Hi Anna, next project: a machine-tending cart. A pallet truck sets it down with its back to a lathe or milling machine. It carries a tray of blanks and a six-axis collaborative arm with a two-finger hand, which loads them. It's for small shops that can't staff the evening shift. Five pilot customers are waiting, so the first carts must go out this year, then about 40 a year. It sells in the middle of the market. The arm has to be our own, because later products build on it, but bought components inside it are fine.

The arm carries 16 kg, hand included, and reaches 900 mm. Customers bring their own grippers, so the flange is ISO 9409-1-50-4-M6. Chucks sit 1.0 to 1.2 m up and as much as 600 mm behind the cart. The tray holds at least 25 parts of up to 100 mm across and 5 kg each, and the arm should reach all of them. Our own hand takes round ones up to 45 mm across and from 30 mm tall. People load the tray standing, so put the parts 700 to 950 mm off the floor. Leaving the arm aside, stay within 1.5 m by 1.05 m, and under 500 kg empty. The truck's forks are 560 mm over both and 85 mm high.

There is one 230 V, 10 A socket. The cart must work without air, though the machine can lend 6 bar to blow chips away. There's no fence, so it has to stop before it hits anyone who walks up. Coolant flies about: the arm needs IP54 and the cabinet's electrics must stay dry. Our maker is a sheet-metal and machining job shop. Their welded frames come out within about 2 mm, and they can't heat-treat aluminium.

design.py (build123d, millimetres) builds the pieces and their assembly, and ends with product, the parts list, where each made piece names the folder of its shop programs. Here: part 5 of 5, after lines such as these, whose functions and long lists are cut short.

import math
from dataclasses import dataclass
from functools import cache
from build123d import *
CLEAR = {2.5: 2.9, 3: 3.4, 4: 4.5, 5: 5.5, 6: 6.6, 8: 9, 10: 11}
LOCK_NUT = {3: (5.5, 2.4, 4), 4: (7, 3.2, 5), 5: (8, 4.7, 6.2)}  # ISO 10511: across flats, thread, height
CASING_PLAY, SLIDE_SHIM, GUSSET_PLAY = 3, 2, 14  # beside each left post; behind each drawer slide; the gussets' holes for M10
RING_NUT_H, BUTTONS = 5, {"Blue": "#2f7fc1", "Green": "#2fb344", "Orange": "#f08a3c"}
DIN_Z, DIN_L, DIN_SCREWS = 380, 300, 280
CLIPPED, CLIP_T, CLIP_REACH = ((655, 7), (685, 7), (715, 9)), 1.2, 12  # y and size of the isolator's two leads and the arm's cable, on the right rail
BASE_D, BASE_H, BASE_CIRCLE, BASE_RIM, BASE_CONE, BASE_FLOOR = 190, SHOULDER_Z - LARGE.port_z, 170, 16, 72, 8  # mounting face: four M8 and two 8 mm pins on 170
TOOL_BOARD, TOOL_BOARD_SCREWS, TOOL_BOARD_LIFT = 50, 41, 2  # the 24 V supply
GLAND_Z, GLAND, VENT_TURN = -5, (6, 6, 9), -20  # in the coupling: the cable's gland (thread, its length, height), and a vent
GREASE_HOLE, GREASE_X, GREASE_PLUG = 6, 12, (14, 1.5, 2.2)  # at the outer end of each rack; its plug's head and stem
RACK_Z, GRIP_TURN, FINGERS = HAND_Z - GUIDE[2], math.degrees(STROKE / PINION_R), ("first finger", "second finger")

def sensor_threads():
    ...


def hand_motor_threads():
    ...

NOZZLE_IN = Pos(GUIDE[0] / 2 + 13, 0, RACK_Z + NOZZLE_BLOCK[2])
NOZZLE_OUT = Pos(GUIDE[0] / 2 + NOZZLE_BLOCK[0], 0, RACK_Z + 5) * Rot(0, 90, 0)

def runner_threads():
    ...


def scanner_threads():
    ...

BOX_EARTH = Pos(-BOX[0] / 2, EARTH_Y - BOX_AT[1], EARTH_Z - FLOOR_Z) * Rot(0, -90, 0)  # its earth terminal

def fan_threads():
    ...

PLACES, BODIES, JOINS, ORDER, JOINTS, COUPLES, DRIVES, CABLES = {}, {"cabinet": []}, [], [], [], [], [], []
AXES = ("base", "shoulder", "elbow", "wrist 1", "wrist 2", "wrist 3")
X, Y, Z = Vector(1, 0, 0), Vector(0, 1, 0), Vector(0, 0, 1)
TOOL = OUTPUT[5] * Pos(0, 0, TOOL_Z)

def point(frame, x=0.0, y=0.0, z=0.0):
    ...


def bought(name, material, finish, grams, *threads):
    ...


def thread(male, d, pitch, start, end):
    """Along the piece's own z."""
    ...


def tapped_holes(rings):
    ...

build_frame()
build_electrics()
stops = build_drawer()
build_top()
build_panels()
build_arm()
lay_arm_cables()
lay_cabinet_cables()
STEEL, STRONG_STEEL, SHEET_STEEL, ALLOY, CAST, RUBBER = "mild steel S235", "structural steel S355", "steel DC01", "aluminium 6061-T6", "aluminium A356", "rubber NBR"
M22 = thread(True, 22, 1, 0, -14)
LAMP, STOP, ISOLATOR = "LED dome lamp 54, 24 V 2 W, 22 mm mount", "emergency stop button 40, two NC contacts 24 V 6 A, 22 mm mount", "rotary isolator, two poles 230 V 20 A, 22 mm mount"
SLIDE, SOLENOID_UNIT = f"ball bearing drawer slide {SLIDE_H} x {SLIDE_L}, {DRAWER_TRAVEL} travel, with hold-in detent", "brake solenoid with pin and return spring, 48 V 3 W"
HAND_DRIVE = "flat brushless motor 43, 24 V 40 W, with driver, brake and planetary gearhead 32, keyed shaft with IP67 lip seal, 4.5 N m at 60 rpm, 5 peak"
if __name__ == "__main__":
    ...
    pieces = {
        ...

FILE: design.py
        "Lead sleeve": bought("slit silicone strain relief insert for an 8 mm bore, three holes for leads of 2 to 2.2", "silicone", "black rubber", 0.5),
        "Cable gland": bought("cable gland M6 x 1 for 2 to 3.2 mm, IP68, with NBR seals", "brass C360", "nickel", 3, thread(True, GLAND[0], 1, 0, -GLAND[1])),
        "Grease plug": bought(f"push-in blanking plug for a {GREASE_HOLE} mm hole, head {GREASE_PLUG[0]}", RUBBER, "light grey rubber", 0.4),
        "Vent plug": bought("membrane vent plug M5, oil-repellent, IP67", "stainless steel 303", "stainless steel", 1.4, thread(True, 5, 0.8, 0, -4)),
        "Washer M3": bought("plain washer for M3, 7 x 1", "stainless steel 304", "stainless steel", 0.24), "Wide washer M10": bought("hardened clamping washer DIN 6340 for M10, 28 x 4", "steel, 350 HV", "blackened steel", 16),
        "Slide shim": bought(f"self-adhesive peelable shim 20 x {CLEAR[4]}, up to 4 thick, fitted at {SLIDE_SHIM}", "stainless steel 304", "stainless steel", 4.7),
        "Board spacer": bought(f"round spacer 6 x {TOOL_BOARD_LIFT} for M3", "brass C360", "nickel", 0.3),
        "Brake solenoid": bought(SOLENOID_UNIT, "steel and copper", "zinc steel", 11), "Brake pin": bought(SOLENOID_UNIT, "hardened steel", "steel", 1.7),
        "Encoder reader": bought("magnetic encoder read head, surface mount, 3.3 V", "epoxy", "black plastic", 0.2),
        "Arm socket": bought("round power and bus socket M20, 48 V 40 A", "brass C360", "nickel", 45, thread(True, 20, 1.5, 0, -BASE_FLOOR), thread(True, 16, 1, 20, 4)),
        "Arm plug": bought("round power and bus plug for wiring in place, keyed, 48 V 40 A, with coupling nut", "zinc", "nickel", 70, thread(False, 16, 1, 4, 20)),
        "Force sensor": bought("six-axis force and torque sensor 72, 160 N, 10 N m, 24 V 2 W, RS-485", "aluminium 7075-T6", "aluminium", 160, *tapped_holes(sensor_threads())),
        "Tool socket": bought("M8 socket, 8 pins, 24 V 2 A", "brass C360", "nickel", 5, thread(True, 8, 1.25, 0, -9), thread(True, 8, 1, 8, 2)),
        "Hand plug": bought("M8 angled plug for wiring in place, 8 pins, 24 V 2 A, IP67, with coupling nut", "PVC", "black plastic", 14, thread(False, 8, 1, 2, 8)),
        "Hand motor": bought(HAND_DRIVE, "steel", "blackened steel", 330, *tapped_holes(hand_motor_threads())), "Hand motor shaft": bought(HAND_DRIVE, "steel", "steel", 6),
        "Air fitting": bought("push-in fitting M5 for 4 mm tube", "brass C360", "nickel", 6, thread(True, 5, 0.8, 0, -4)),
        "Air nozzle": bought("blow nozzle M5, 1.5 mm", "stainless steel 303", "stainless steel", 3, thread(True, 5, 0.8, 0, -4)),
        "Lamp body": bought(LAMP, "PC", "black plastic", 50, M22), "Lamp dome": bought(LAMP, "PC", "white plastic", 12),
        "Stop button body": bought(STOP, "PA6", "light grey plastic", 50, M22), "Stop button head": bought(STOP, "PA6", "#d81e1e plastic", 14),
        "Stop legend disc": bought("emergency stop legend disc 60", "PVC", "#f5b400 plastic", 3),
        "Isolator plate": bought(ISOLATOR, "PA6", "#f5b400 plastic", 25, thread(True, 22, 1, 0, -22)), "Isolator knob": bought(ISOLATOR, "PA6", "#d81e1e plastic", 30),
        "Isolator switch block": bought("isolator contact block, two poles 230 V 20 A", "PA6", "black plastic", 90, thread(False, 22, 1, -14, -22)),
        **{f"{colour} button body": bought(f"{colour.lower()} push button, 24 V 3 A, 22 mm mount", "PA6", "dark grey plastic", 35, M22) for colour in BUTTONS},
        **{f"{colour} button cap": bought(f"{colour.lower()} push button, 24 V 3 A, 22 mm mount", "PC", f"{shade} plastic", 3) for colour, shade in BUTTONS.items()},
        **{f"Ring nut M{d}": bought(f"ring nut M{d} x 1", "brass C360", "nickel", d / 2.5, thread(False, d, 1, 0, RING_NUT_H)) for d in (16, 22)},
        "Slide channel": bought(SLIDE, "steel DC01", "zinc steel", 380), "Slide runner": bought(SLIDE, "steel DC01", "zinc steel", 330, *tapped_holes(runner_threads())),
        **{name: bought(f"snap-in recessed pull 95 x 42 for {sheet} mm sheet", "ABS", "black plastic", 14) for name, sheet in (("Panel pull", 2), ("Drawer pull", 3))},
        "Safety scanner": bought("safety laser scanner, 275 degrees, 3 m field, 24 V 4 W", "aluminium A380", "black plastic", 670, *tapped_holes(scanner_threads())),
        "Grommet 12": bought("rubber grommet 6 x 12", "rubber CR", "black rubber", 1), "Grommet 25": bought("rubber grommet 19 x 25", "rubber CR", "black rubber", 2),
        "Control box": bought("robot control box, 230 V 615 W, 48 V and 24 V out, fused, with braking resistor and safety relays", "steel DC01", "light grey paint", 12000,
                              *tapped_holes([(5, [BOX_EARTH], 8)])),
        "Teach pendant": bought("teach pendant with 12 inch touch screen and stop button, 24 V", "PC-ABS", "dark grey plastic", 1600),
        "DIN rail": bought(f"mounting rail EN 60715 35 x 7.5 x {DIN_L}", "steel DC01", "zinc steel", 105),
        "Circuit breaker": bought("miniature circuit breaker, two poles 230 V C10", "PA6", "white plastic", 230),
        "Safety relay": bought("safety relay, two channels, 24 V 2 W", "PA6", "yellow plastic", 190), "Router": bought("remote service router, 24 V 5 W", "PC", "dark grey plastic", 300),
        "Fan": bought("fan 120 x 25, 24 V 4 W", "PBT-GF30", "black plastic", 160, *tapped_holes(fan_threads())),
        "Air filter": bought("filter frame 120 with mat", "ABS", "black plastic", 70, *tapped_holes(fan_threads())),
        "Louvre": bought("louvred cover for a 120 fan, with filter mat and NBR foam seal, IP54", "ABS", "light grey plastic", 110),
        "Mains inlet": bought("hooded IEC appliance inlet C14, 250 V 10 A, with fuse, screwed, IP54 with its sealed plug", "PA6", "black plastic", 35),
        **{f"Lock nut M{d}": {"bought": f"ISO10511 M{d}"} for d in LOCK_NUT},
        **{f"P-clip {d}": bought(f"nylon P-clip {d} mm, 10 wide, M4", "PA6", "black plastic", 1) for _, d in CLIPPED},
        "Machine socket": bought("round signal socket M16, 12 pins, 24 V 3 A", "brass C360", "nickel", 28, thread(True, 16, 1, 0, -10)),
        "Earth tag": bought("ring terminal M5 for 1.5 mm2", "copper", "tin", 1.5),
    }

    product = {
        "name": "Cobot machine tending cart",
        "yearly": 40,
        "pieces": {name: entry if "bought" in entry else {"folder": name.lower().replace(" ", "_"), **entry} for name, entry in pieces.items()},
        "bodies": BODIES,
        "joins": JOINS,
        "joints": JOINTS,  # the ranges are the arm's own: the controller's safety planes keep it off the cabinet and off its other links
        "stops": stops,
        "couples": COUPLES,
        "drives": DRIVES,
        # The arm's rating, hand included. It holds 16 kg for good out to 570 from the shoulder, and 6 kg at 900; 16 kg at full stretch takes three quarters of the peak torques, in passing.
        # At 210 N a finger the hand's pads hold 88 N when oily (friction 0.2): 1.8 times a hanging blank of 5 kg.
        "tools": [{"on": "Tool flange-1", "at": TOOL.position, "payload_kg": 16}],
        "order": ORDER,  # the cap and set screws in the arm and hand are class 12.9 or 45H, and all screws there go in with medium threadlocker
        # 230 V, 10 A: fused inlet, isolator, breaker, control box. The inlet's earth has its own screw in the floor plate; the control box, the rear panel,
        #   the worktop and the mounting plate each have a green lead to a screw beside it, and the white band one to the frame's right rail.
        # 48 V, 13 A (30 A peak) from the control box: arm cable, plug and socket, then red and black cores from board to board. As far as the elbow each pole has two cores of 2.5 mm2
        #   and two contacts of 23 A. There a 15 A fuse feeds the wrists (10 A, 18 A for a second) by one core of 1.5 mm2 and one such contact a pole; the tool board has a 3 A fuse behind its 10 A plug.
        #   Each board's three half bridges feed its motor (13, 10.3 or 4.4 A) by its brown, black and grey leads (two of each on the large motors), and two switches in series feed its brake solenoid (3 W) by the yellow ones.
        #   Those are the rated currents; the peak torques, through the 100 to 1 gears, take up to twice as much for a second. The control box's resistor burns what braking gives back.
        #   Both encoder readers sit on the board, on its 3.3 V. The white RS-485 pair links the boards, the force sensor and the tool socket to the control box; each drive board clamps it.
        # 24 V, 2 A from the tool board's converter: force sensor, and tool socket, plug and hand motor (40 W, with its own driver and brake).
        # 24 V, 2 A from the control box: lamp, three buttons, fan, router, pendant, machine socket, both scanners and their safety relays, each by its own cable.
        # The stop button (two channels), the pendant's stop and the two scanners' relays go to the control box's safety inputs: the drives brake to a standstill,
        #   then its 48 V contactors open and the springs set the brake pins.
        # The station has no air. To blow chips, the machine tool's own valve, switched through the machine socket, feeds the hand's fitting by a hose
        # The cabinet's terminals and the ties along the runs aren't drawn, and a lead of several cores is one cable
        "cables": CABLES,
        "show": [
            {"move": dict(zip(AXES, (22.9, 16.6, -33.2, -16.6, 0, -22.9))), "seconds": 0.9},  # over the front corner of a pocket
            {"move": dict(zip(AXES, (22.9, 26.6, -33.1, -6.5, 0, -22.9))), "seconds": 0.5},
            {"move": {"grip": GRIP_TURN}, "seconds": 0.6},
            {"move": dict(zip(AXES, (22.9, 6, -28, -22, 0, -22.9))), "seconds": 0.6},
            {"move": dict(zip(AXES, (-87, 23, -29, 83, 35, 90))), "seconds": 1.5},  # round to the machine's door
            {"move": dict(zip(AXES, (-88, 32, -57, 64, 2, 90))), "seconds": 0.6},  # into the chuck
            {"move": {"grip": 0}, "seconds": 0.6},
            {"move": dict.fromkeys(AXES, 0), "seconds": 1.5},
        ],
        "carries": [{"on": ["Worktop-1"], "newtons": 1500}],  # 30 blanks of 5 kg
        "spec": {"grams": 445000, "volts": 230, "watts": 615, "mates": [["Tool flange-1", "PCD 50"], ["Arm base-1", "PCD 170"]],
                 "loads": [{"on": "Tray-1", "newtons": 200, "way": -Z}, {"on": "Scanner guard-1", "newtons": 200, "way": -Z}],
                 "flows": [{"of": "air", "bar": 6, "in": point(TOOL * NOZZLE_IN, z=-6), "out": point(TOOL * NOZZLE_OUT, z=-5), "bore": 1.5}]},
    }
